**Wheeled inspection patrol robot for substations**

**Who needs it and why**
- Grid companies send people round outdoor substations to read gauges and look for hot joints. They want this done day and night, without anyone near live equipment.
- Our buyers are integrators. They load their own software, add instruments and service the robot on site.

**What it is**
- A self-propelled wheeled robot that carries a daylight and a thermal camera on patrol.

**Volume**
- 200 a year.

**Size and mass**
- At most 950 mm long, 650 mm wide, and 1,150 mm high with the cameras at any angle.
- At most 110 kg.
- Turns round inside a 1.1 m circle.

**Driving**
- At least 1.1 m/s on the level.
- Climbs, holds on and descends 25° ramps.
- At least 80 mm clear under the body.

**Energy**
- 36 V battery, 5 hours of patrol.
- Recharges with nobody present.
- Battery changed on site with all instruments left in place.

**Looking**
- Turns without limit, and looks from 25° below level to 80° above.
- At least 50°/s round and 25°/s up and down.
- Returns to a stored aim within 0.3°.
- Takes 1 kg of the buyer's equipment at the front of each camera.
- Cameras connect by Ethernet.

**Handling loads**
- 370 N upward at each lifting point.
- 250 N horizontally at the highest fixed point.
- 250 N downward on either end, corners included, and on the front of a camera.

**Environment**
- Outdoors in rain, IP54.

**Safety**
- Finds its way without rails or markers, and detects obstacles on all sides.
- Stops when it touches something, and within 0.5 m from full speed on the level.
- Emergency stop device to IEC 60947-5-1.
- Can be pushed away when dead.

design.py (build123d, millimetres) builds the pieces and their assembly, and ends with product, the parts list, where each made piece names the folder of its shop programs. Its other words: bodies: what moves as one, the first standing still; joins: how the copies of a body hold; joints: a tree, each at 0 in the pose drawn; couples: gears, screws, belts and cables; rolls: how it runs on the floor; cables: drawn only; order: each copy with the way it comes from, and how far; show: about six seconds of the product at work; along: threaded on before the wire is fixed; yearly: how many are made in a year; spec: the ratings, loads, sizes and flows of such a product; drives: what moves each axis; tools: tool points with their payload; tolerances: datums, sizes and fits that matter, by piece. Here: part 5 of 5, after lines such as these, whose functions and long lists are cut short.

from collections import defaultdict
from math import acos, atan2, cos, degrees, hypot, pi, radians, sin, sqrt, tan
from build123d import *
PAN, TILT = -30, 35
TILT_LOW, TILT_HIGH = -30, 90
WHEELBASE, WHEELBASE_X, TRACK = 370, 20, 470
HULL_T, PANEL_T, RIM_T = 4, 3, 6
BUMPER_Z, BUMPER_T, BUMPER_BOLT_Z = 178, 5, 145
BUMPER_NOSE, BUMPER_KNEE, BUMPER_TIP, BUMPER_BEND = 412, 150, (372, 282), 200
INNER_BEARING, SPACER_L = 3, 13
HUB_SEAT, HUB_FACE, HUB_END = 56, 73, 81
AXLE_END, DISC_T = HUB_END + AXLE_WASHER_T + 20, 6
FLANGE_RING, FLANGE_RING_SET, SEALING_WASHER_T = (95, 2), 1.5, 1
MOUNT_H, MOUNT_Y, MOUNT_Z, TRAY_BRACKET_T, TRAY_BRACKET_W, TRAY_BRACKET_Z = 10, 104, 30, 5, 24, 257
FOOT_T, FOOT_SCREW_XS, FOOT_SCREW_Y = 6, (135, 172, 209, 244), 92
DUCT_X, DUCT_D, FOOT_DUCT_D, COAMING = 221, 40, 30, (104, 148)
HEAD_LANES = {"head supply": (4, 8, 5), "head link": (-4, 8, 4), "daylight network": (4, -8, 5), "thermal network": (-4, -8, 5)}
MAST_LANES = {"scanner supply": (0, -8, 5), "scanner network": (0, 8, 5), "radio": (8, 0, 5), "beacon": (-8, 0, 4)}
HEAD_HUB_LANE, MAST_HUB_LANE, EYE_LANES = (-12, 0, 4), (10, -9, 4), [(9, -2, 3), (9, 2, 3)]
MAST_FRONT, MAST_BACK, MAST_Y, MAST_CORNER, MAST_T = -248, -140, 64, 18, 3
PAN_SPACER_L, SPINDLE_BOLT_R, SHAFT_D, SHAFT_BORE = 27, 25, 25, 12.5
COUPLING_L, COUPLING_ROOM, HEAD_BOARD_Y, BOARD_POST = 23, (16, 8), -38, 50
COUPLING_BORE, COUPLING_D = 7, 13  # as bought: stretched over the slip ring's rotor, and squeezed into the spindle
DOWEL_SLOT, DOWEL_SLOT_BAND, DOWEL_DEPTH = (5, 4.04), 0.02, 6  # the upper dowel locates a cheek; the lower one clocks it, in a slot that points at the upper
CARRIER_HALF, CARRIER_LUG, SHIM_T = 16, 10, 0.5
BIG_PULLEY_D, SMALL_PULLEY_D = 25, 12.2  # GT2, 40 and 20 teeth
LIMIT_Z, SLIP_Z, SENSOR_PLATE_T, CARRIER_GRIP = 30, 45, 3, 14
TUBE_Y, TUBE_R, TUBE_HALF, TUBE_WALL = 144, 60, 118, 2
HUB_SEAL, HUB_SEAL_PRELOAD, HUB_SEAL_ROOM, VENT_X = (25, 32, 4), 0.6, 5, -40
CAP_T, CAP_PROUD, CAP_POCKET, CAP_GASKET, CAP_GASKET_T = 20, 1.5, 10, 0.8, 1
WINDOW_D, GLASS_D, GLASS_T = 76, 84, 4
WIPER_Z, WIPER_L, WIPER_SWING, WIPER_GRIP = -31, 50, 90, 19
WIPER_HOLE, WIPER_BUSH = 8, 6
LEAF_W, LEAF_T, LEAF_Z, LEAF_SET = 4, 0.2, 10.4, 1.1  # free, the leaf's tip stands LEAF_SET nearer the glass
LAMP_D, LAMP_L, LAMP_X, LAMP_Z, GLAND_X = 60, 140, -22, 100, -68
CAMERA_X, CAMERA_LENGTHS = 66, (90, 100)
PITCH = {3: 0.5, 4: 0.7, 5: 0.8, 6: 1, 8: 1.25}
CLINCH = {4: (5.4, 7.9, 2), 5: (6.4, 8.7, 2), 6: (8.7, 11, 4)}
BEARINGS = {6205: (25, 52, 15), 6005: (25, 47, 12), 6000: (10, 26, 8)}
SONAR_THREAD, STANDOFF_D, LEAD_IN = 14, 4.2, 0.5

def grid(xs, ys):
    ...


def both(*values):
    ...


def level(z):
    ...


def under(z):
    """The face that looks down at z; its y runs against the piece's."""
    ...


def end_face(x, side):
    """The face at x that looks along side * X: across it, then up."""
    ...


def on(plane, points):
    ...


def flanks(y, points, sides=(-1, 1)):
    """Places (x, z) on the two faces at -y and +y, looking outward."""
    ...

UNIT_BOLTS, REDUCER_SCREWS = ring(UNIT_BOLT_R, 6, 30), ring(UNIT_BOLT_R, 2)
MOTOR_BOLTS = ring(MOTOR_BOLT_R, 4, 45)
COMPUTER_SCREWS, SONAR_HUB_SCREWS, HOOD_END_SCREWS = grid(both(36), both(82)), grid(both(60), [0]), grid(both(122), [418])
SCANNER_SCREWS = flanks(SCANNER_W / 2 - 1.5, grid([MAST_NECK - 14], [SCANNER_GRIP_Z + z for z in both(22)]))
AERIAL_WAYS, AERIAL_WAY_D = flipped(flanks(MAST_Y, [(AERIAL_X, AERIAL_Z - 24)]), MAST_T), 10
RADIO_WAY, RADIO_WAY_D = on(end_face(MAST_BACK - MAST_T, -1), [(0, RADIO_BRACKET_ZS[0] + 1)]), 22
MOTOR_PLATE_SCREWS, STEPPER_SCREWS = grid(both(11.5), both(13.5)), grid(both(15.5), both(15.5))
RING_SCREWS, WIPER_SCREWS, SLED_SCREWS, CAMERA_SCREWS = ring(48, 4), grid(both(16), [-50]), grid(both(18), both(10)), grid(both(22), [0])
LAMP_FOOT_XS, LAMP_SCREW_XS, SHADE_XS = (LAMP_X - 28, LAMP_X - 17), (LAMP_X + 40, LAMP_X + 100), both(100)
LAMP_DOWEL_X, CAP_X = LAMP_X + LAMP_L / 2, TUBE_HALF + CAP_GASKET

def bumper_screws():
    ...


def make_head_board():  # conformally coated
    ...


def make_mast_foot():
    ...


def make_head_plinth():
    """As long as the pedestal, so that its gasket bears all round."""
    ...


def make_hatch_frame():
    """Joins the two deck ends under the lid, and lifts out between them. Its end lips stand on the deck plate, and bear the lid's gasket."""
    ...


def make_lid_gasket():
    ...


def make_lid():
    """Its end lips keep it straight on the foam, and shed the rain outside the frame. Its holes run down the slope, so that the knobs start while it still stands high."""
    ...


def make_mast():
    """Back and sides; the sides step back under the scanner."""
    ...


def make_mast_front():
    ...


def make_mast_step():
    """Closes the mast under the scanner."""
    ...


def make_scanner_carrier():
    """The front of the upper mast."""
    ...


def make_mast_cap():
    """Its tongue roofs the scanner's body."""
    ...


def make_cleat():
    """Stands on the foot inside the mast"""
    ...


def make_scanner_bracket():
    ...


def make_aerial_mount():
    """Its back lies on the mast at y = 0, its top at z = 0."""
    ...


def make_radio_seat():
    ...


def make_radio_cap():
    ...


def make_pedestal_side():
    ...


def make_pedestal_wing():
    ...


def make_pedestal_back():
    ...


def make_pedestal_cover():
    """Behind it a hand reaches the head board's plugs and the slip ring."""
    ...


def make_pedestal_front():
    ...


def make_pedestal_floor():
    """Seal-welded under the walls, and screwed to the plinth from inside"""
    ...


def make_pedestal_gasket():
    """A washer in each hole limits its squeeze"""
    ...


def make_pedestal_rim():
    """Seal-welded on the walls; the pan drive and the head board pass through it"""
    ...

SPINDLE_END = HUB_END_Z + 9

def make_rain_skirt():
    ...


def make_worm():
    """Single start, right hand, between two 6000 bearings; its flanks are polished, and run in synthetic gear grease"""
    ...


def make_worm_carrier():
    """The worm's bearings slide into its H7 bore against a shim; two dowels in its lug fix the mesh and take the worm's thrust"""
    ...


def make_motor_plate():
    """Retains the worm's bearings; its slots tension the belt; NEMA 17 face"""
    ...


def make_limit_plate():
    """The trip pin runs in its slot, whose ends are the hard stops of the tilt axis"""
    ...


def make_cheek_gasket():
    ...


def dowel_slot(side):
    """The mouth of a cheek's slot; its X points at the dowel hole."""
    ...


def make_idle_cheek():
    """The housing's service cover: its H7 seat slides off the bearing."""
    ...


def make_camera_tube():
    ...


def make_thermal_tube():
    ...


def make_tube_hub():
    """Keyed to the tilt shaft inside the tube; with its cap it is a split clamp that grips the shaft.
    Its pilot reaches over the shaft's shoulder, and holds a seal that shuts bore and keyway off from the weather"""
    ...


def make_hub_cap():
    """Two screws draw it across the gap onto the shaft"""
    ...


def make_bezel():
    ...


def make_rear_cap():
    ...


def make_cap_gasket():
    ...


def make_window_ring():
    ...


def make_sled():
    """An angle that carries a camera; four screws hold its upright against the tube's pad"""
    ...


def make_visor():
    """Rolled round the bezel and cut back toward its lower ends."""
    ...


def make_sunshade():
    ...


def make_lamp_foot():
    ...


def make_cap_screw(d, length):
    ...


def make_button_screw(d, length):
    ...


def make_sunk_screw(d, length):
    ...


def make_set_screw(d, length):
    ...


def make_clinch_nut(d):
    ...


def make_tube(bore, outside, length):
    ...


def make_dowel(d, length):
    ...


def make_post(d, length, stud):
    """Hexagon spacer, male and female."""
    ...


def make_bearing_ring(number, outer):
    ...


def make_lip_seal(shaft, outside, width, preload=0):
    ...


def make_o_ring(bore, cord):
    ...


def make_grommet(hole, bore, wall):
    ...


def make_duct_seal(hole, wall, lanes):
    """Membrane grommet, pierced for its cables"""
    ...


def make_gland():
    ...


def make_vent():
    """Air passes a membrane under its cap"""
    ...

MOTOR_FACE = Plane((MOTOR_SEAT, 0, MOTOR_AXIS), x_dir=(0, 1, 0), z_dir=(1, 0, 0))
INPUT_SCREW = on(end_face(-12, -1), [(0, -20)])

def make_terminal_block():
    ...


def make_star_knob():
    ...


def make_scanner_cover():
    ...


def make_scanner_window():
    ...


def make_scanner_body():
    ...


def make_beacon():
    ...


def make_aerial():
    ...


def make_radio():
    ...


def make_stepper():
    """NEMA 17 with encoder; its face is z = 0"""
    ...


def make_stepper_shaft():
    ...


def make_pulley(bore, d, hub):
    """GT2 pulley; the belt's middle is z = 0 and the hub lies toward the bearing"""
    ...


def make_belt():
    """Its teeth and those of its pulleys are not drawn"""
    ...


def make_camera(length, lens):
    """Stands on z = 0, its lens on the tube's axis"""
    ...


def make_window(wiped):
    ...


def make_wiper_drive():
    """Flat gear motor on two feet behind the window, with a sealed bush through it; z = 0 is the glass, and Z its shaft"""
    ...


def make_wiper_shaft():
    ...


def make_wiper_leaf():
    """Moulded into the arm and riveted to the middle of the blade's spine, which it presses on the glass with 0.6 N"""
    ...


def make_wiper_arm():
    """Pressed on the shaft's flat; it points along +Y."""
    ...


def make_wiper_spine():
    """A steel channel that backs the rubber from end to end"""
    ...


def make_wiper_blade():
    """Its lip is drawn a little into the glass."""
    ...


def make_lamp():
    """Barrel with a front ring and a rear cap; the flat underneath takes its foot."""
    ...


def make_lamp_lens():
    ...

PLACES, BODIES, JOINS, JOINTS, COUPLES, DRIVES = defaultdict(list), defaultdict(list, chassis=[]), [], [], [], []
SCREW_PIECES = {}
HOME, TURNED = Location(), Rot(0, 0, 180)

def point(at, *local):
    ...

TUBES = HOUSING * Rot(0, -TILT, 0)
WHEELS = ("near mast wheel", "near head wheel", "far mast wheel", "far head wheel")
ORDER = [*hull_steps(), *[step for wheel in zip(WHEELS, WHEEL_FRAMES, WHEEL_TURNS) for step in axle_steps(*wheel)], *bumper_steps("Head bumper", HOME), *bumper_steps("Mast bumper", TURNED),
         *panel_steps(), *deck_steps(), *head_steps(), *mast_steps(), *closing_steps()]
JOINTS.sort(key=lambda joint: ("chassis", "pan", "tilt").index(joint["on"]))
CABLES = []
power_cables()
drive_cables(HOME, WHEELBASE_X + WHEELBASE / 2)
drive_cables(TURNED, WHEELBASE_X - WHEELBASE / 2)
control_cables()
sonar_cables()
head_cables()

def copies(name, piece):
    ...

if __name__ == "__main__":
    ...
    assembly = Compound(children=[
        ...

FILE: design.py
        *copies("Cheek gasket", make_cheek_gasket()),  # Cheek gasket
        *copies("Idle cheek", make_idle_cheek()),  # Idle cheek
        *copies("Worm carrier", make_worm_carrier()),  # Worm carrier
        *copies("Worm", make_worm()),  # Worm
        *copies("Worm shim", make_tube(19, 25.9, SHIM_T)),  # Worm shim
        *copies("Dowel 4x24", make_dowel(4, 24)),  # Dowel 4x24
        *copies("Pulley 40T", make_pulley(8, BIG_PULLEY_D, 20)),  # Pulley 40T
        *copies("Pulley 20T", make_pulley(5, SMALL_PULLEY_D, 14)),  # Pulley 20T
        *copies("Stepper", make_stepper()),  # Stepper
        *copies("Stepper shaft", make_stepper_shaft()),  # Stepper shaft
        *copies("Belt", make_belt()),  # Belt
        *copies("Bearing 6000 inner", make_bearing_ring(6000, False)),  # Bearing 6000 inner
        *copies("Bearing 6000 outer", make_bearing_ring(6000, True)),  # Bearing 6000 outer
        *copies("Motor plate", make_motor_plate()),  # Motor plate
        *copies("Post M5x30", make_post(5, LIMIT_Z, 6)),  # Post M5x30
        *copies("Limit plate", make_limit_plate()),  # Limit plate
        *copies("Dowel 4x12", make_dowel(4, 12)),  # Dowel 4x12
        *copies("Rain skirt", make_rain_skirt()),  # Rain skirt
        *copies("Post M5x45", make_post(5, SLIP_Z, 7)),  # Post M5x45
        *copies("Post M3x50", make_post(3, BOARD_POST, 6)),  # Post M3x50
        *copies("Terminal block", make_terminal_block()),  # Terminal block
        *copies("Bezel", make_bezel()),  # Bezel
        *copies("O-ring 79x2.5", make_o_ring(79, 2.5)),  # O-ring 79x2.5
        *copies("Daylight window", make_window(True)),  # Daylight window
        *copies("Wiper seal", make_grommet(WIPER_HOLE, WIPER_BUSH, GLASS_T)),  # Wiper seal
        *copies("Wiper drive", make_wiper_drive()),  # Wiper drive
        *copies("Wiper shaft", make_wiper_shaft()),  # Wiper shaft
        *copies("Wiper arm", make_wiper_arm()),  # Wiper arm
        *copies("Wiper leaf", make_wiper_leaf()),  # Wiper leaf
        *copies("Wiper spine", make_wiper_spine()),  # Wiper spine
        *copies("Wiper blade", make_wiper_blade()),  # Wiper blade
        *copies("Window ring", make_window_ring()),  # Window ring
        *copies("Visor", make_visor()),  # Visor
        *copies("Camera tube", make_camera_tube()),  # Camera tube
        *copies("Tube hub", make_tube_hub()),  # Tube hub
        *copies("Hub cap", make_hub_cap()),  # Hub cap
        *copies("Seal 25x32x4", make_lip_seal(*HUB_SEAL, HUB_SEAL_PRELOAD)),  # Seal 25x32x4
        *copies("Sealing washer M4", make_tube(4.1, 7.2, SEALING_WASHER_T)),  # Sealing washer M4
        *copies("Membrane vent", make_vent()),  # Membrane vent
        *copies("Cap gasket", make_cap_gasket()),  # Cap gasket
        *copies("Lamp foot", make_lamp_foot()),  # Lamp foot
        *copies("Lamp", make_lamp()),  # Lamp
        *copies("Lamp lens", make_lamp_lens()),  # Lamp lens
        *copies("Dowel 5x12", make_dowel(5, 12)),  # Dowel 5x12
        *copies("Gland M12", make_gland()),  # Gland M12
        *copies("Rear cap", make_rear_cap()),  # Rear cap
        *copies("Sled", make_sled()),  # Sled
        *copies("Daylight camera", make_camera(CAMERA_LENGTHS[0], 50)),  # Daylight camera
        *copies("Thermal window", make_window(False)),  # Thermal window
        *copies("Thermal tube", make_thermal_tube()),  # Thermal tube
        *copies("Shade spacer", make_tube(4.3, 8, 2)),  # Shade spacer
        *copies("Sunshade", make_sunshade()),  # Sunshade
        *copies("Thermal camera", make_camera(CAMERA_LENGTHS[1], 54)),  # Thermal camera
        *copies("Pedestal side", make_pedestal_side()),  # Pedestal side
        *copies("Pedestal wing", make_pedestal_wing()),  # Pedestal wing
        *copies("Pedestal front", make_pedestal_front()),  # Pedestal front
        *copies("Pedestal back", make_pedestal_back()),  # Pedestal back
        *copies("Pedestal cover", make_pedestal_cover()),  # Pedestal cover
        *copies("Head plinth", make_head_plinth()),  # Head plinth
        *copies("Plinth seal", make_duct_seal(FOOT_DUCT_D, FOOT_T, [*HEAD_LANES.values(), *EYE_LANES])),  # Plinth seal
        *copies("Pedestal floor", make_pedestal_floor()),  # Pedestal floor
        *copies("Pedestal rim", make_pedestal_rim()),  # Pedestal rim
        *copies("Pedestal gasket", make_pedestal_gasket()),  # Pedestal gasket
        *copies("Head board", make_head_board()),  # Head board
        *copies("Mast foot", make_mast_foot()),  # Mast foot
        *copies("Mast foot seal", make_duct_seal(FOOT_DUCT_D, FOOT_T, MAST_LANES.values())),  # Mast foot seal
        *copies("Cleat", make_cleat()),  # Cleat
        *copies("Mast", make_mast()),  # Mast
        *copies("Mast step", make_mast_step()),  # Mast step
        *copies("Scanner carrier", make_scanner_carrier()),  # Scanner carrier
        *copies("Mast front", make_mast_front()),  # Mast front
        *copies("Beacon", make_beacon()),  # Beacon
        *copies("Aerial grommet", make_grommet(AERIAL_WAY_D, 7, MAST_T)),  # Aerial grommet
        *copies("Aerial mount", make_aerial_mount()),  # Aerial mount
        *copies("Radio seat", make_radio_seat()),  # Radio seat
        *copies("Radio", make_radio()),  # Radio
        *copies("Radio cap", make_radio_cap()),  # Radio cap
        *copies("Mast cap", make_mast_cap()),  # Mast cap
        *copies("Radio grommet", make_grommet(RADIO_WAY_D, 19, MAST_T)),  # Radio grommet
        *copies("Scanner bracket", make_scanner_bracket()),  # Scanner bracket
        *copies("Scanner body", make_scanner_body()),  # Scanner body
        *copies("Scanner cover", make_scanner_cover()),  # Scanner cover
        *copies("Scanner window", make_scanner_window()),  # Scanner window
        *copies("Aerial", make_aerial()),  # Aerial
        *copies("Hatch frame", make_hatch_frame()),  # Hatch frame
        *copies("Lid gasket", make_lid_gasket()),  # Lid gasket
        *copies("Clinch nut M6", make_clinch_nut(6)),  # Clinch nut M6
        *copies("Lid", make_lid()),  # Lid
        *copies("Star knob", make_star_knob()),  # Star knob
        *copies("Button screw M3x6", make_button_screw(3, 6)),  # Button screw M3x6
        *copies("Button screw M3x8", make_button_screw(3, 8)),  # Button screw M3x8
        *copies("Button screw M3x10", make_button_screw(3, 10)),  # Button screw M3x10
        *copies("Button screw M4x6", make_button_screw(4, 6)),  # Button screw M4x6
        *copies("Button screw M4x8", make_button_screw(4, 8)),  # Button screw M4x8
        *copies("Button screw M4x10", make_button_screw(4, 10)),  # Button screw M4x10
        *copies("Button screw M4x12", make_button_screw(4, 12)),  # Button screw M4x12
        *copies("Button screw M4x14", make_button_screw(4, 14)),  # Button screw M4x14
        *copies("Button screw M5x10", make_button_screw(5, 10)),  # Button screw M5x10
        *copies("Button screw M5x12", make_button_screw(5, 12)),  # Button screw M5x12
        *copies("Button screw M6x16", make_button_screw(6, 16)),  # Button screw M6x16
        *copies("Button screw M8x20", make_button_screw(8, 20)),  # Button screw M8x20
        *copies("Cap screw M3x10", make_cap_screw(3, 10)),  # Cap screw M3x10
        *copies("Cap screw M3x16", make_cap_screw(3, 16)),  # Cap screw M3x16
        *copies("Cap screw M3x25", make_cap_screw(3, 25)),  # Cap screw M3x25
        *copies("Cap screw M4x12", make_cap_screw(4, 12)),  # Cap screw M4x12
        *copies("Cap screw M4x20", make_cap_screw(4, 20)),  # Cap screw M4x20
        *copies("Cap screw M4x40", make_cap_screw(4, 40)),  # Cap screw M4x40
        *copies("Cap screw M5x12", make_cap_screw(5, 12)),  # Cap screw M5x12
        *copies("Cap screw M5x16", make_cap_screw(5, 16)),  # Cap screw M5x16
        *copies("Cap screw M5x20", make_cap_screw(5, 20)),  # Cap screw M5x20
        *copies("Cap screw M5x30", make_cap_screw(5, 30)),  # Cap screw M5x30
        *copies("Cap screw M6x16", make_cap_screw(6, 16)),  # Cap screw M6x16
        *copies("Cap screw M6x25", make_cap_screw(6, 25)),  # Cap screw M6x25
        *copies("Set screw M3x4", make_set_screw(3, 4)),  # Set screw M3x4
        *copies("Set screw M3x6", make_set_screw(3, 6)),  # Set screw M3x6
        *copies("Set screw M5x5", make_set_screw(5, 5)),  # Set screw M5x5
        *copies("Sunk screw M4x12", make_sunk_screw(4, 12)),  # Sunk screw M4x12
        *copies("Sunk screw M4x20", make_sunk_screw(4, 20)),  # Sunk screw M4x20
        *copies("Sunk screw M4x25", make_sunk_screw(4, 25)),  # Sunk screw M4x25
        *copies("Sunk screw M4x30", make_sunk_screw(4, 30)),  # Sunk screw M4x30
        *copies("Sunk screw M4x40", make_sunk_screw(4, 40)),  # Sunk screw M4x40
        *copies("Sunk screw M5x16", make_sunk_screw(5, 16)),  # Sunk screw M5x16
        *copies("Sunk screw M6x20", make_sunk_screw(6, 20)),  # Sunk screw M6x20
    ])


# ---------------------------------------------------------------- the product

BLACK, BLUE, WHITE, BARE = "#17171a paint", "#35527f paint", "#e9e7d9 paint", "aluminium"
SHEET, PLATE = "aluminium 5052-H32", "aluminium 6061-T6"


def made(material, finish, *names):
    return {name: {"folder": name.lower().replace(" ", "_"), "material": material, "finish": finish} for name in names}


def unit(what, finish, grams, threads=(), **more):
    return {"bought": what, "finish": finish, "grams": grams, **({"threads": list(threads)} if threads else {}), **more}


def threads(places, d, length, pitch=None, male=False):
    """Threads that run from each place down its axis."""
    return [{"male": male, "d": d, "pitch": pitch or PITCH[d], "from": point(at, 0, 0, 0), "to": point(at, 0, 0, -length)} for at in places]


REDUCER = "right-angle planetary reducer 40:1, 45 N m, hollow output 20"
SERVO = "servo motor 60 mm, 36 V 400 W, 1.27 N m at 3000 rpm, with 24 V 7 W brake and 2500-line encoder"
STEPPER = "closed-loop stepper motor NEMA 17, 24 V 1.5 A, 0.65 N m, with encoder"
WHEEL, SCANNER = "pneumatic wheel 320 x 70, block tread, on a black rim", "2D laser scanner 190 degrees, 80 m, 24 V 22 W, IP67"
LAMP, SLIP_RING = "LED spot lamp 60 x 140, 12 V 10 W, IP66", "capsule slip ring 22 mm, 24 ways of 2 A with Ethernet"
BATTERY_PACK = "LiFePO4 battery pack 36 V 50 Ah of twelve prismatic cells in a flame-retardant box with two folding handles, with protection, balancing, thermistor, a gauge on CAN and a fused charge port with blocking diode"
WIPER_DRIVE, WIPER = "wiper gear motor 12 V 2 W for camera housings", f"wiper arm with a leaf set {LEAF_SET} mm past its seat, 0.6 N, and a steel-backed 40 mm blade"

PIECES = {
    **made(SHEET, BLACK, "Hull", "Head panel", "Mast panel", "Floor gusset", "Bulkhead", "Ledge", "Tray bracket", "Shelf", "Rim", "Head bumper", "Mast bumper", "Bumper rib",
           "Deck plate", "Coaming", "Deck rib", "Saddle", "Sonar bracket", "Mast", "Mast front", "Mast step", "Scanner carrier", "Mast cap", "Scanner bracket"),
    **made(SHEET, BLUE, "Hood", "Hood top", "Hood end", "Hatch frame", "Lid"),
    **made(SHEET, WHITE, "Pedestal side", "Pedestal wing", "Pedestal front", "Pedestal back", "Pedestal cover", "Pedestal floor", "Pedestal rim", "Visor", "Sunshade"),
    **made(SHEET, BARE, "Battery clamp", "Fuse panel", "Tray", "Sled", "Slip plate", "Motor plate"),
    **made(SHEET, "black anodised aluminium", "Window ring"),
    **made(PLATE, BARE, "Mast foot", "Head plinth", "Cleat", "Worm carrier", "Tube hub", "Hub cap", "Lamp foot", "Axle ring", "Neck ring"),
    **made(PLATE, BLACK, "Battery rail", "Bumper bar", "Bearing housing", "Aerial mount", "Radio seat", "Radio cap", "Rain skirt"),
    **made(PLATE, WHITE, "Pan plate", "Drive cheek", "Idle cheek", "Bezel", "Rear cap"),
    **made("aluminium 7075-T6", BLACK, "Hub"),
    **made("aluminium 6063-T6", WHITE, "Camera tube", "Thermal tube"),
    **made("aluminium A356", WHITE, "Neck", "Tilt housing"),
    **made("steel C45", "zinc steel", "Axle", "Short sleeve", "Long sleeve"),
    **made("stainless steel 304", "stainless steel", "Spindle", "Tilt shaft", "Limit plate"),
    **made("alloy steel 42CrMo4", "steel", "Worm"),
    **made("copper", "copper", "Charge contact"),
    **made("acetal (POM)", "black plastic", "Charge block"),
    **made("ABS", "chrome", "Wheel face"),
    **made("rubber EPDM", "black rubber", "Cap gasket", "Cheek gasket"),
    **made("foam", "black rubber", "Deck gasket", "Lid gasket", "Charge gasket", "Pedestal gasket", "Pan gasket", "Battery pad"),  # closed-cell EPDM
    **made("FR4", "green plastic", "Power board", "Motion board", "Head board"),
    **SCREW_PIECES,
    **{f"Bearing {number} {race}": {"bought": f"BEARING {number}"} for number in BEARINGS for race in ("inner", "outer")},
    **{f"Clinch nut M{d}": {"bought": f"CLINCH M{d}"} for d in CLINCH},
    "Standoff M3x8": {"bought": "STANDOFF M3x8"},
    **{f"Dowel {size}": {"bought": f"ISO2338 {size}"} for size in ("4x12", "4x24", "5x12", "6x30")},
    **{f"Post M{d}x{length}": unit(f"steel hexagon spacer M{d} x {length}, male and female", "zinc steel", 0.08 * d * length, threads([HOME], d, male, male=True) + threads([Pos(0, 0, length)], d, 10))
       for d, length, male in ((5, LIMIT_Z, 6), (5, SLIP_Z, 7), (3, BOARD_POST, 6))},
    "Axle washer": {"bought": "ISO7089 M16"},
    "Axle nut M16": {"bought": "ISO10511 M16x1.5"},
    "Terminal nut M4": {"bought": "ISO4032 M4", "finish": "stainless steel"},
    "Gasket stop": {"bought": "ISO7089 M6", "finish": "stainless steel"},
    "Sealing washer": unit("bonded sealing washer M6, self-centring", "stainless steel", 0.5),
    "Sealing washer M4": unit("bonded sealing washer M4, self-centring", "stainless steel", 0.2),
    "Conical washer M4": unit("conical washer DIN 6796 M4, 1.3 high when free, pressed flat", "stainless steel", 0.4),
    "Contact sleeve": unit("nickel-plated brass spacer 4.3 x 7 x 12", "brass", 2.4, material="brass"),
    "Lug sleeve": unit("steel compression limiter 8.4 x 12 x 6", "zinc steel", 2.7),
    "Lug washer": {"bought": "ISO7089 M8", "finish": "stainless steel"},
    "Membrane vent": unit("membrane breather vent M6 with its sealing ring, IP67", "stainless steel", 3, threads([HOME], 6, 6, male=True)),
    "Wireway": unit("self-adhesive slotted wiring duct 20 x 25 with cover, 160 long", "grey plastic", 20),
    "O-ring 95x2": {"bought": "ORING 95x2", "material": "rubber NBR"},
    "O-ring 152x2": {"bought": "ORING 152x2", "material": "rubber EPDM"},
    "O-ring 79x2.5": {"bought": "ORING 79x2.5", "material": "rubber EPDM"},
    "Gland M12": {"bought": "GLAND M12", "finish": "#e9e7d9 plastic"},
    "Lead gland": {"bought": "GLAND M12", "finish": "black plastic"},
    "Locknut KMK5": unit("self-locking bearing nut KMK5, M25 x 1.5", "steel", 32, threads([Pos(0, 0, 9)], 25, 9, 1.5)),
    "Key 6x6x18": unit("parallel key DIN 6885 A 6 x 6 x 18", "steel", 5),
    "Key 8x7x16": unit("parallel key DIN 6885 A 8 x 7 x 16", "steel", 6),
    "Seal 30x42x7": unit("lip seal 30 x 42 x 7", "black rubber", 9, material="rubber NBR"),
    "Seal 25x40x5": unit("lip seal 25 x 40 x 5", "black rubber", 7, material="rubber NBR"),
    "Seal 25x32x4": unit("lip seal 25 x 32 x 4", "black rubber", 2, material="rubber NBR"),
    "Gland nut": unit("gland lock nut M12 x 1.5", "black plastic", 1, threads([Pos(0, 0, 4)], 12, 4, 1.5)),
    "Gland seal": unit("flat sealing ring for an M12 gland", "black rubber", 0.2, material="rubber EPDM"),
    "Wiper seal": unit("grommet 6 for an 8 mm hole", "black rubber", 0.3, material="rubber EPDM"),
    "Aerial grommet": unit("grommet for a 10 mm hole", "black rubber", 0.5, material="rubber EPDM"),
    "Radio grommet": unit("grommet for a 22 mm hole", "black rubber", 2, material="rubber EPDM"),
    **{name: unit(f"membrane grommet for a {d} mm hole, {count} cables", "black rubber", 5, material="rubber EPDM") for name, d, count in (
        ("Head duct seal", DUCT_D, 5), ("Mast duct seal", DUCT_D, 5), ("Plinth seal", FOOT_DUCT_D, 6), ("Mast foot seal", FOOT_DUCT_D, 4))},
    "Panel nut M22": unit("panel nut M22 x 1", "black plastic", 3, threads([Pos(0, 0, 6)], 22, 6, 1)),
    "Panel nut M16": unit("panel nut M16 x 1", "brass", 3, threads([Pos(0, 0, 4)], 16, 4, 1)),
    "Shade spacer": unit("spacer 4.3 x 8 x 2", "white plastic", 0.1),
    "Rubber mount": unit("vibration mount 15 x 10, M4 male and female", "black rubber", 6, threads([HOME], 4, 5, male=True) + threads([Pos(0, 0, MOUNT_H)], 4, 5)),
    "Tyre": unit(WHEEL, "#232421 rubber", 1500, material="rubber NR"),
    "Wheel rim": unit(WHEEL, "black plastic", 750),
    "Reducer": unit(REDUCER, "aluminium", 1400, threads(on(level(-HULL_T), UNIT_BOLTS), 6, 14) + threads(on(level(-HULL_T), REDUCER_SCREWS), 4, 14) + threads(on(MOTOR_FACE, MOTOR_BOLTS), 5, 14)),
    "Reducer output": unit(REDUCER, "steel", 400),
    "Reducer input": unit(REDUCER, "steel", 90, threads(INPUT_SCREW, 5, 5)),
    "Servo motor": unit(SERVO, "black paint", 1650),
    "Servo shaft": unit(SERVO, "steel", 80),
    "Servo driver": unit("servo driver 24 to 48 V, 15 A, 30 A peak, CANopen, with a switchable 120 ohm terminator, a quick-stop input that brakes on a set ramp (SS1) and a safe torque-off input", "dark grey paint", 280),
    "Safety edge": unit("pressure-sensitive safety edge ISO 13856-2 on its rail, with 8k2 end resistor, 24 V 10 mA", "#2a2a2c rubber", 450, threads(on(level(BUMPER_Z - BUMPER_T), bumper_screws()), 4, 10)),
    "Battery": unit(BATTERY_PACK, "#2c3e50 paint", 18900),
    "Battery handle": unit(BATTERY_PACK, "black plastic", 50),
    "Computer": unit("fanless computer 12 V 25 W, with CAN", "dark grey paint", 1100),
    "Network switch": unit("Ethernet switch, 8 ports, one with power for the radio, 24 V 4 W on a terminal of its own", "grey paint", 250),
    "Safety relay": unit("safety relay 24 V 2 W, two channels, monitored reset, instant and 1 s delayed contacts of 6 A", "#d8a21e plastic", 180),
    "Edge relay": unit("safety relay for two 8k2 edges, category 3, 24 V 2 W, two force-guided contacts and a signal output", "#d8a21e plastic", 150),
    "Inertial unit": unit("inertial unit 12 V 0.5 W, RS-485", "#c0501e paint", 45),
    "Contactor": unit("DC contactor 48 V 100 A with pre-charge and mirror contact, coil 24 V", "black plastic", 300),
    "Fuse holder": unit("fuse holder, two ways, with 60 A and 10 A 58 V fuses", "black plastic", 110),
    "Busbar": unit("busbar block, two poles, 100 A, with four 15 A 58 V fuses", "black plastic", 140),
    "Brake chopper": unit("brake chopper 48 V with its resistor, 500 W for 1 s", "aluminium", 130),
    "Release socket": unit("panel socket M16, two poles, 24 V 5 A, with screw cap, IP67", "stainless steel", 20, threads([HOME], 16, 12, 1, True)),
    "Stop button": unit("emergency stop button 22 mm, two normally closed contacts, 24 V 3 A", "#d3281e plastic", 60, threads([HOME], 22, 14, 1, True)),
    "Isolator": unit("operator of the battery isolator, 22 mm, IP65", "chrome", 50, threads([HOME], 22, 14, 1, True)),
    "Isolator block": unit("battery isolator contact block, 48 V 63 A", "black plastic", 130, threads([Pos(0, 0, 12)], 22, 12, 1)),
    "Push button": unit("push button 16 mm, 24 V 2 A, IP65", "stainless steel", 18, threads([HOME], 16, 12, 1, True)),
    "Sonar": unit("ultrasonic sensor M14, 12 V 0.2 W", "#101418 plastic", 12, threads([HOME], SONAR_THREAD, 16, 1, True)),
    "Sonar hub": unit("ultrasonic module, 12 channels, 12 V 1 W, RS-485", "grey paint", 110, threads(on(under(0), SONAR_HUB_SCREWS), 3, 6)),
    "Handle": unit("bow handle, holes 93 apart", "chrome", 85),
    "Star knob": unit("star knob 35 with M6 x 10 stud", "black plastic", 18, threads([HOME], 6, 10, male=True)),
    "Scanner body": unit(SCANNER, "#c3c8c8 paint", 1700, threads(SCANNER_SCREWS, 5, 10)),
    "Scanner cover": unit(SCANNER, "#e8e4c4 paint", 1500),
    "Scanner window": unit(SCANNER, "#120f10 plastic", 500),
    "Beacon": unit("LED beacon with buzzer 22 mm, 24 V 2 W", "#c9bf9c plastic", 60, threads([HOME], 22, 24, 1, True)),
    "Aerial": unit("whip aerial 2.4 GHz with M8 stud", "stainless steel", 45, threads([HOME], 8, 16, male=True)),
    "Radio": unit("wireless bridge 802.11n, 24 V 6 W, IP67", "black plastic", 260, threads(on(under(0), grid([5], both(10))), 4, 10)),
    "Stepper": unit(STEPPER, "black paint", 510, threads(on(level(0), STEPPER_SCREWS), 3, 5)),
    "Stepper shaft": unit(STEPPER, "steel", 8),
    "Worm wheel": unit("throated bronze worm wheel GB/T 10085, module 1.25, 60 teeth, for a 20 mm worm, bored and keyed", "bronze", 400, material="phosphor bronze"),
    "Worm shim": unit("shim ring DIN 988 19 x 26 x 0.5", "steel", 1),
    "Pulley 40T": unit("GT2 pulley, 40 teeth, bore 8", "aluminium", 16, threads(on(end_face(10, 1), [(0, -7.75)]), 3, 6)),
    "Pulley 20T": unit("GT2 pulley, 20 teeth, bore 5", "aluminium", 6, threads(on(end_face(7, 1), [(0, -7.75)]), 3, 4.5)),
    "Belt": unit("GT2 toothed belt 150 x 6", "black rubber", 2, material="rubber CR"),
    "Slip ring": unit(SLIP_RING, "black plastic", 45),
    "Slip ring rotor": unit(SLIP_RING, "black plastic", 10),
    "Slip ring sleeve": unit(f"silicone tube {COUPLING_BORE} x {COUPLING_D}", "white rubber", 2, material="silicone"),
    "Terminal block": unit("spring terminal block, 24 ways, 48 V 4 A", "grey plastic", 25),
    "Proximity sensor": unit("flat inductive sensor 8 mm, range 2.5 mm, 24 V", "#d8a21e plastic", 5),
    "Daylight camera": unit("camera block 1080p, 30x zoom, with microphone and wiper output, 12 V 5 W", "dark grey paint", 380, threads(on(under(0), CAMERA_SCREWS), 4, 8)),
    "Thermal camera": unit("thermal camera 640 x 480, autofocus, 12 V 4 W", "dark grey paint", 520, threads(on(under(0), CAMERA_SCREWS), 4, 8)),
    "Daylight window": unit("coated window 84 x 4, drilled for the wiper", "#0c1012 plastic", 56, material="glass"),
    "Thermal window": unit("germanium window 84 x 4, carbon coated", "#0c0c0e plastic", 118, material="glass"),
    "Wiper drive": unit(WIPER_DRIVE, "black plastic", 45),
    "Wiper shaft": unit(WIPER_DRIVE, "stainless steel", 3),
    "Wiper arm": unit(WIPER, "#e9e7d9 plastic", 1.5),
    "Wiper leaf": unit(WIPER, "blackened steel", 0.15),
    "Wiper spine": unit(WIPER, "blackened steel", 0.9),
    "Wiper blade": unit(WIPER, "black rubber", 0.4, material="rubber EPDM"),
    "Lamp": unit(LAMP, "aluminium", 420, threads(flanks(LAMP_D / 2 - 1, [(0, x - LAMP_X) for x in LAMP_SCREW_XS], [-1]), 4, 10)),
    "Lamp lens": unit(LAMP, "clear", 15, material="glass"),
}
for name, planned in {
    "Axle": threads([Pos(0, 0, INNER_BEARING - 1)], 25, 8, 1.5, True) + threads([Pos(0, 0, AXLE_END)], 16, AXLE_END - HUB_END - 1, 1.5, True),
    "Spindle": threads([Pos(0, 0, SPINDLE_END)], SHAFT_D, 8, 1.5, True),
}.items():
    PIECES[name]["threads"] = planned

product = {
    "name": "Wheeled substation inspection robot",
    "yearly": 200,
    "pieces": PIECES,
    "bodies": dict(BODIES),
    "joins": JOINS,
    "joints": JOINTS,
    "couples": COUPLES,
    "drives": DRIVES,
    "rolls": {"along": [1, 0, 0], "wheels": [[wheel, f"Tyre-{k + 1}"] for k, wheel in enumerate(WHEELS)]},
    "tools": [{"on": f"Bezel-{k + 1}", "at": point(TUBES, CAP_X + CAP_T, y, 0), "payload_kg": 1} for k, y in enumerate(both(TUBE_Y))],
    "cables": CABLES,
    "order": ORDER,
    "tolerances": {name: {"features": [{"at": point(dowel_slot(side).location, DOWEL_SLOT[0] / 2, 0, -DOWEL_DEPTH / 2), "size": both(DOWEL_SLOT_BAND)}]}
                   for name, side in (("Drive cheek", -1), ("Idle cheek", 1))},
    "show": [
        {"move": {"roll": 500, "pan": -PAN, "tilt": -TILT}, "seconds": 2},
        {"move": {"pan": -90, "tilt": TILT_HIGH - TILT - 10}, "seconds": 2},
        {"light": True, "seconds": 0.5},
        {"move": {"wiper": -WIPER_SWING}, "seconds": 0.5},
        {"move": {"pan": 120, "tilt": TILT_LOW - TILT + 10, "wiper": 0}, "seconds": 2.5},
        {"move": {"roll": 0, "pan": 0, "tilt": 0}, "seconds": 2},
    ],
    "spec": {"grams": 92000, "size": [862, 575, None], "volts": 36, "ip": 54, "run_hours": 5,
             "loads": [{"on": "Handle-1", "newtons": 370, "way": [0, 0, 1]}, {"on": "Mast cap-1", "newtons": 250, "way": [1, 0, 0]},
                       {"on": "Head bumper-1", "newtons": 250, "way": [0, 0, -1]}, {"on": "Bezel-1", "newtons": 250, "way": [0, 0, -1]},
                       {"on": "Mast bumper-1", "newtons": 250, "way": [0, 0, -1], "at": [WHEELBASE_X + 8 - BUMPER_TIP[0], BUMPER_TIP[1] - 12, BUMPER_Z]}]},
}
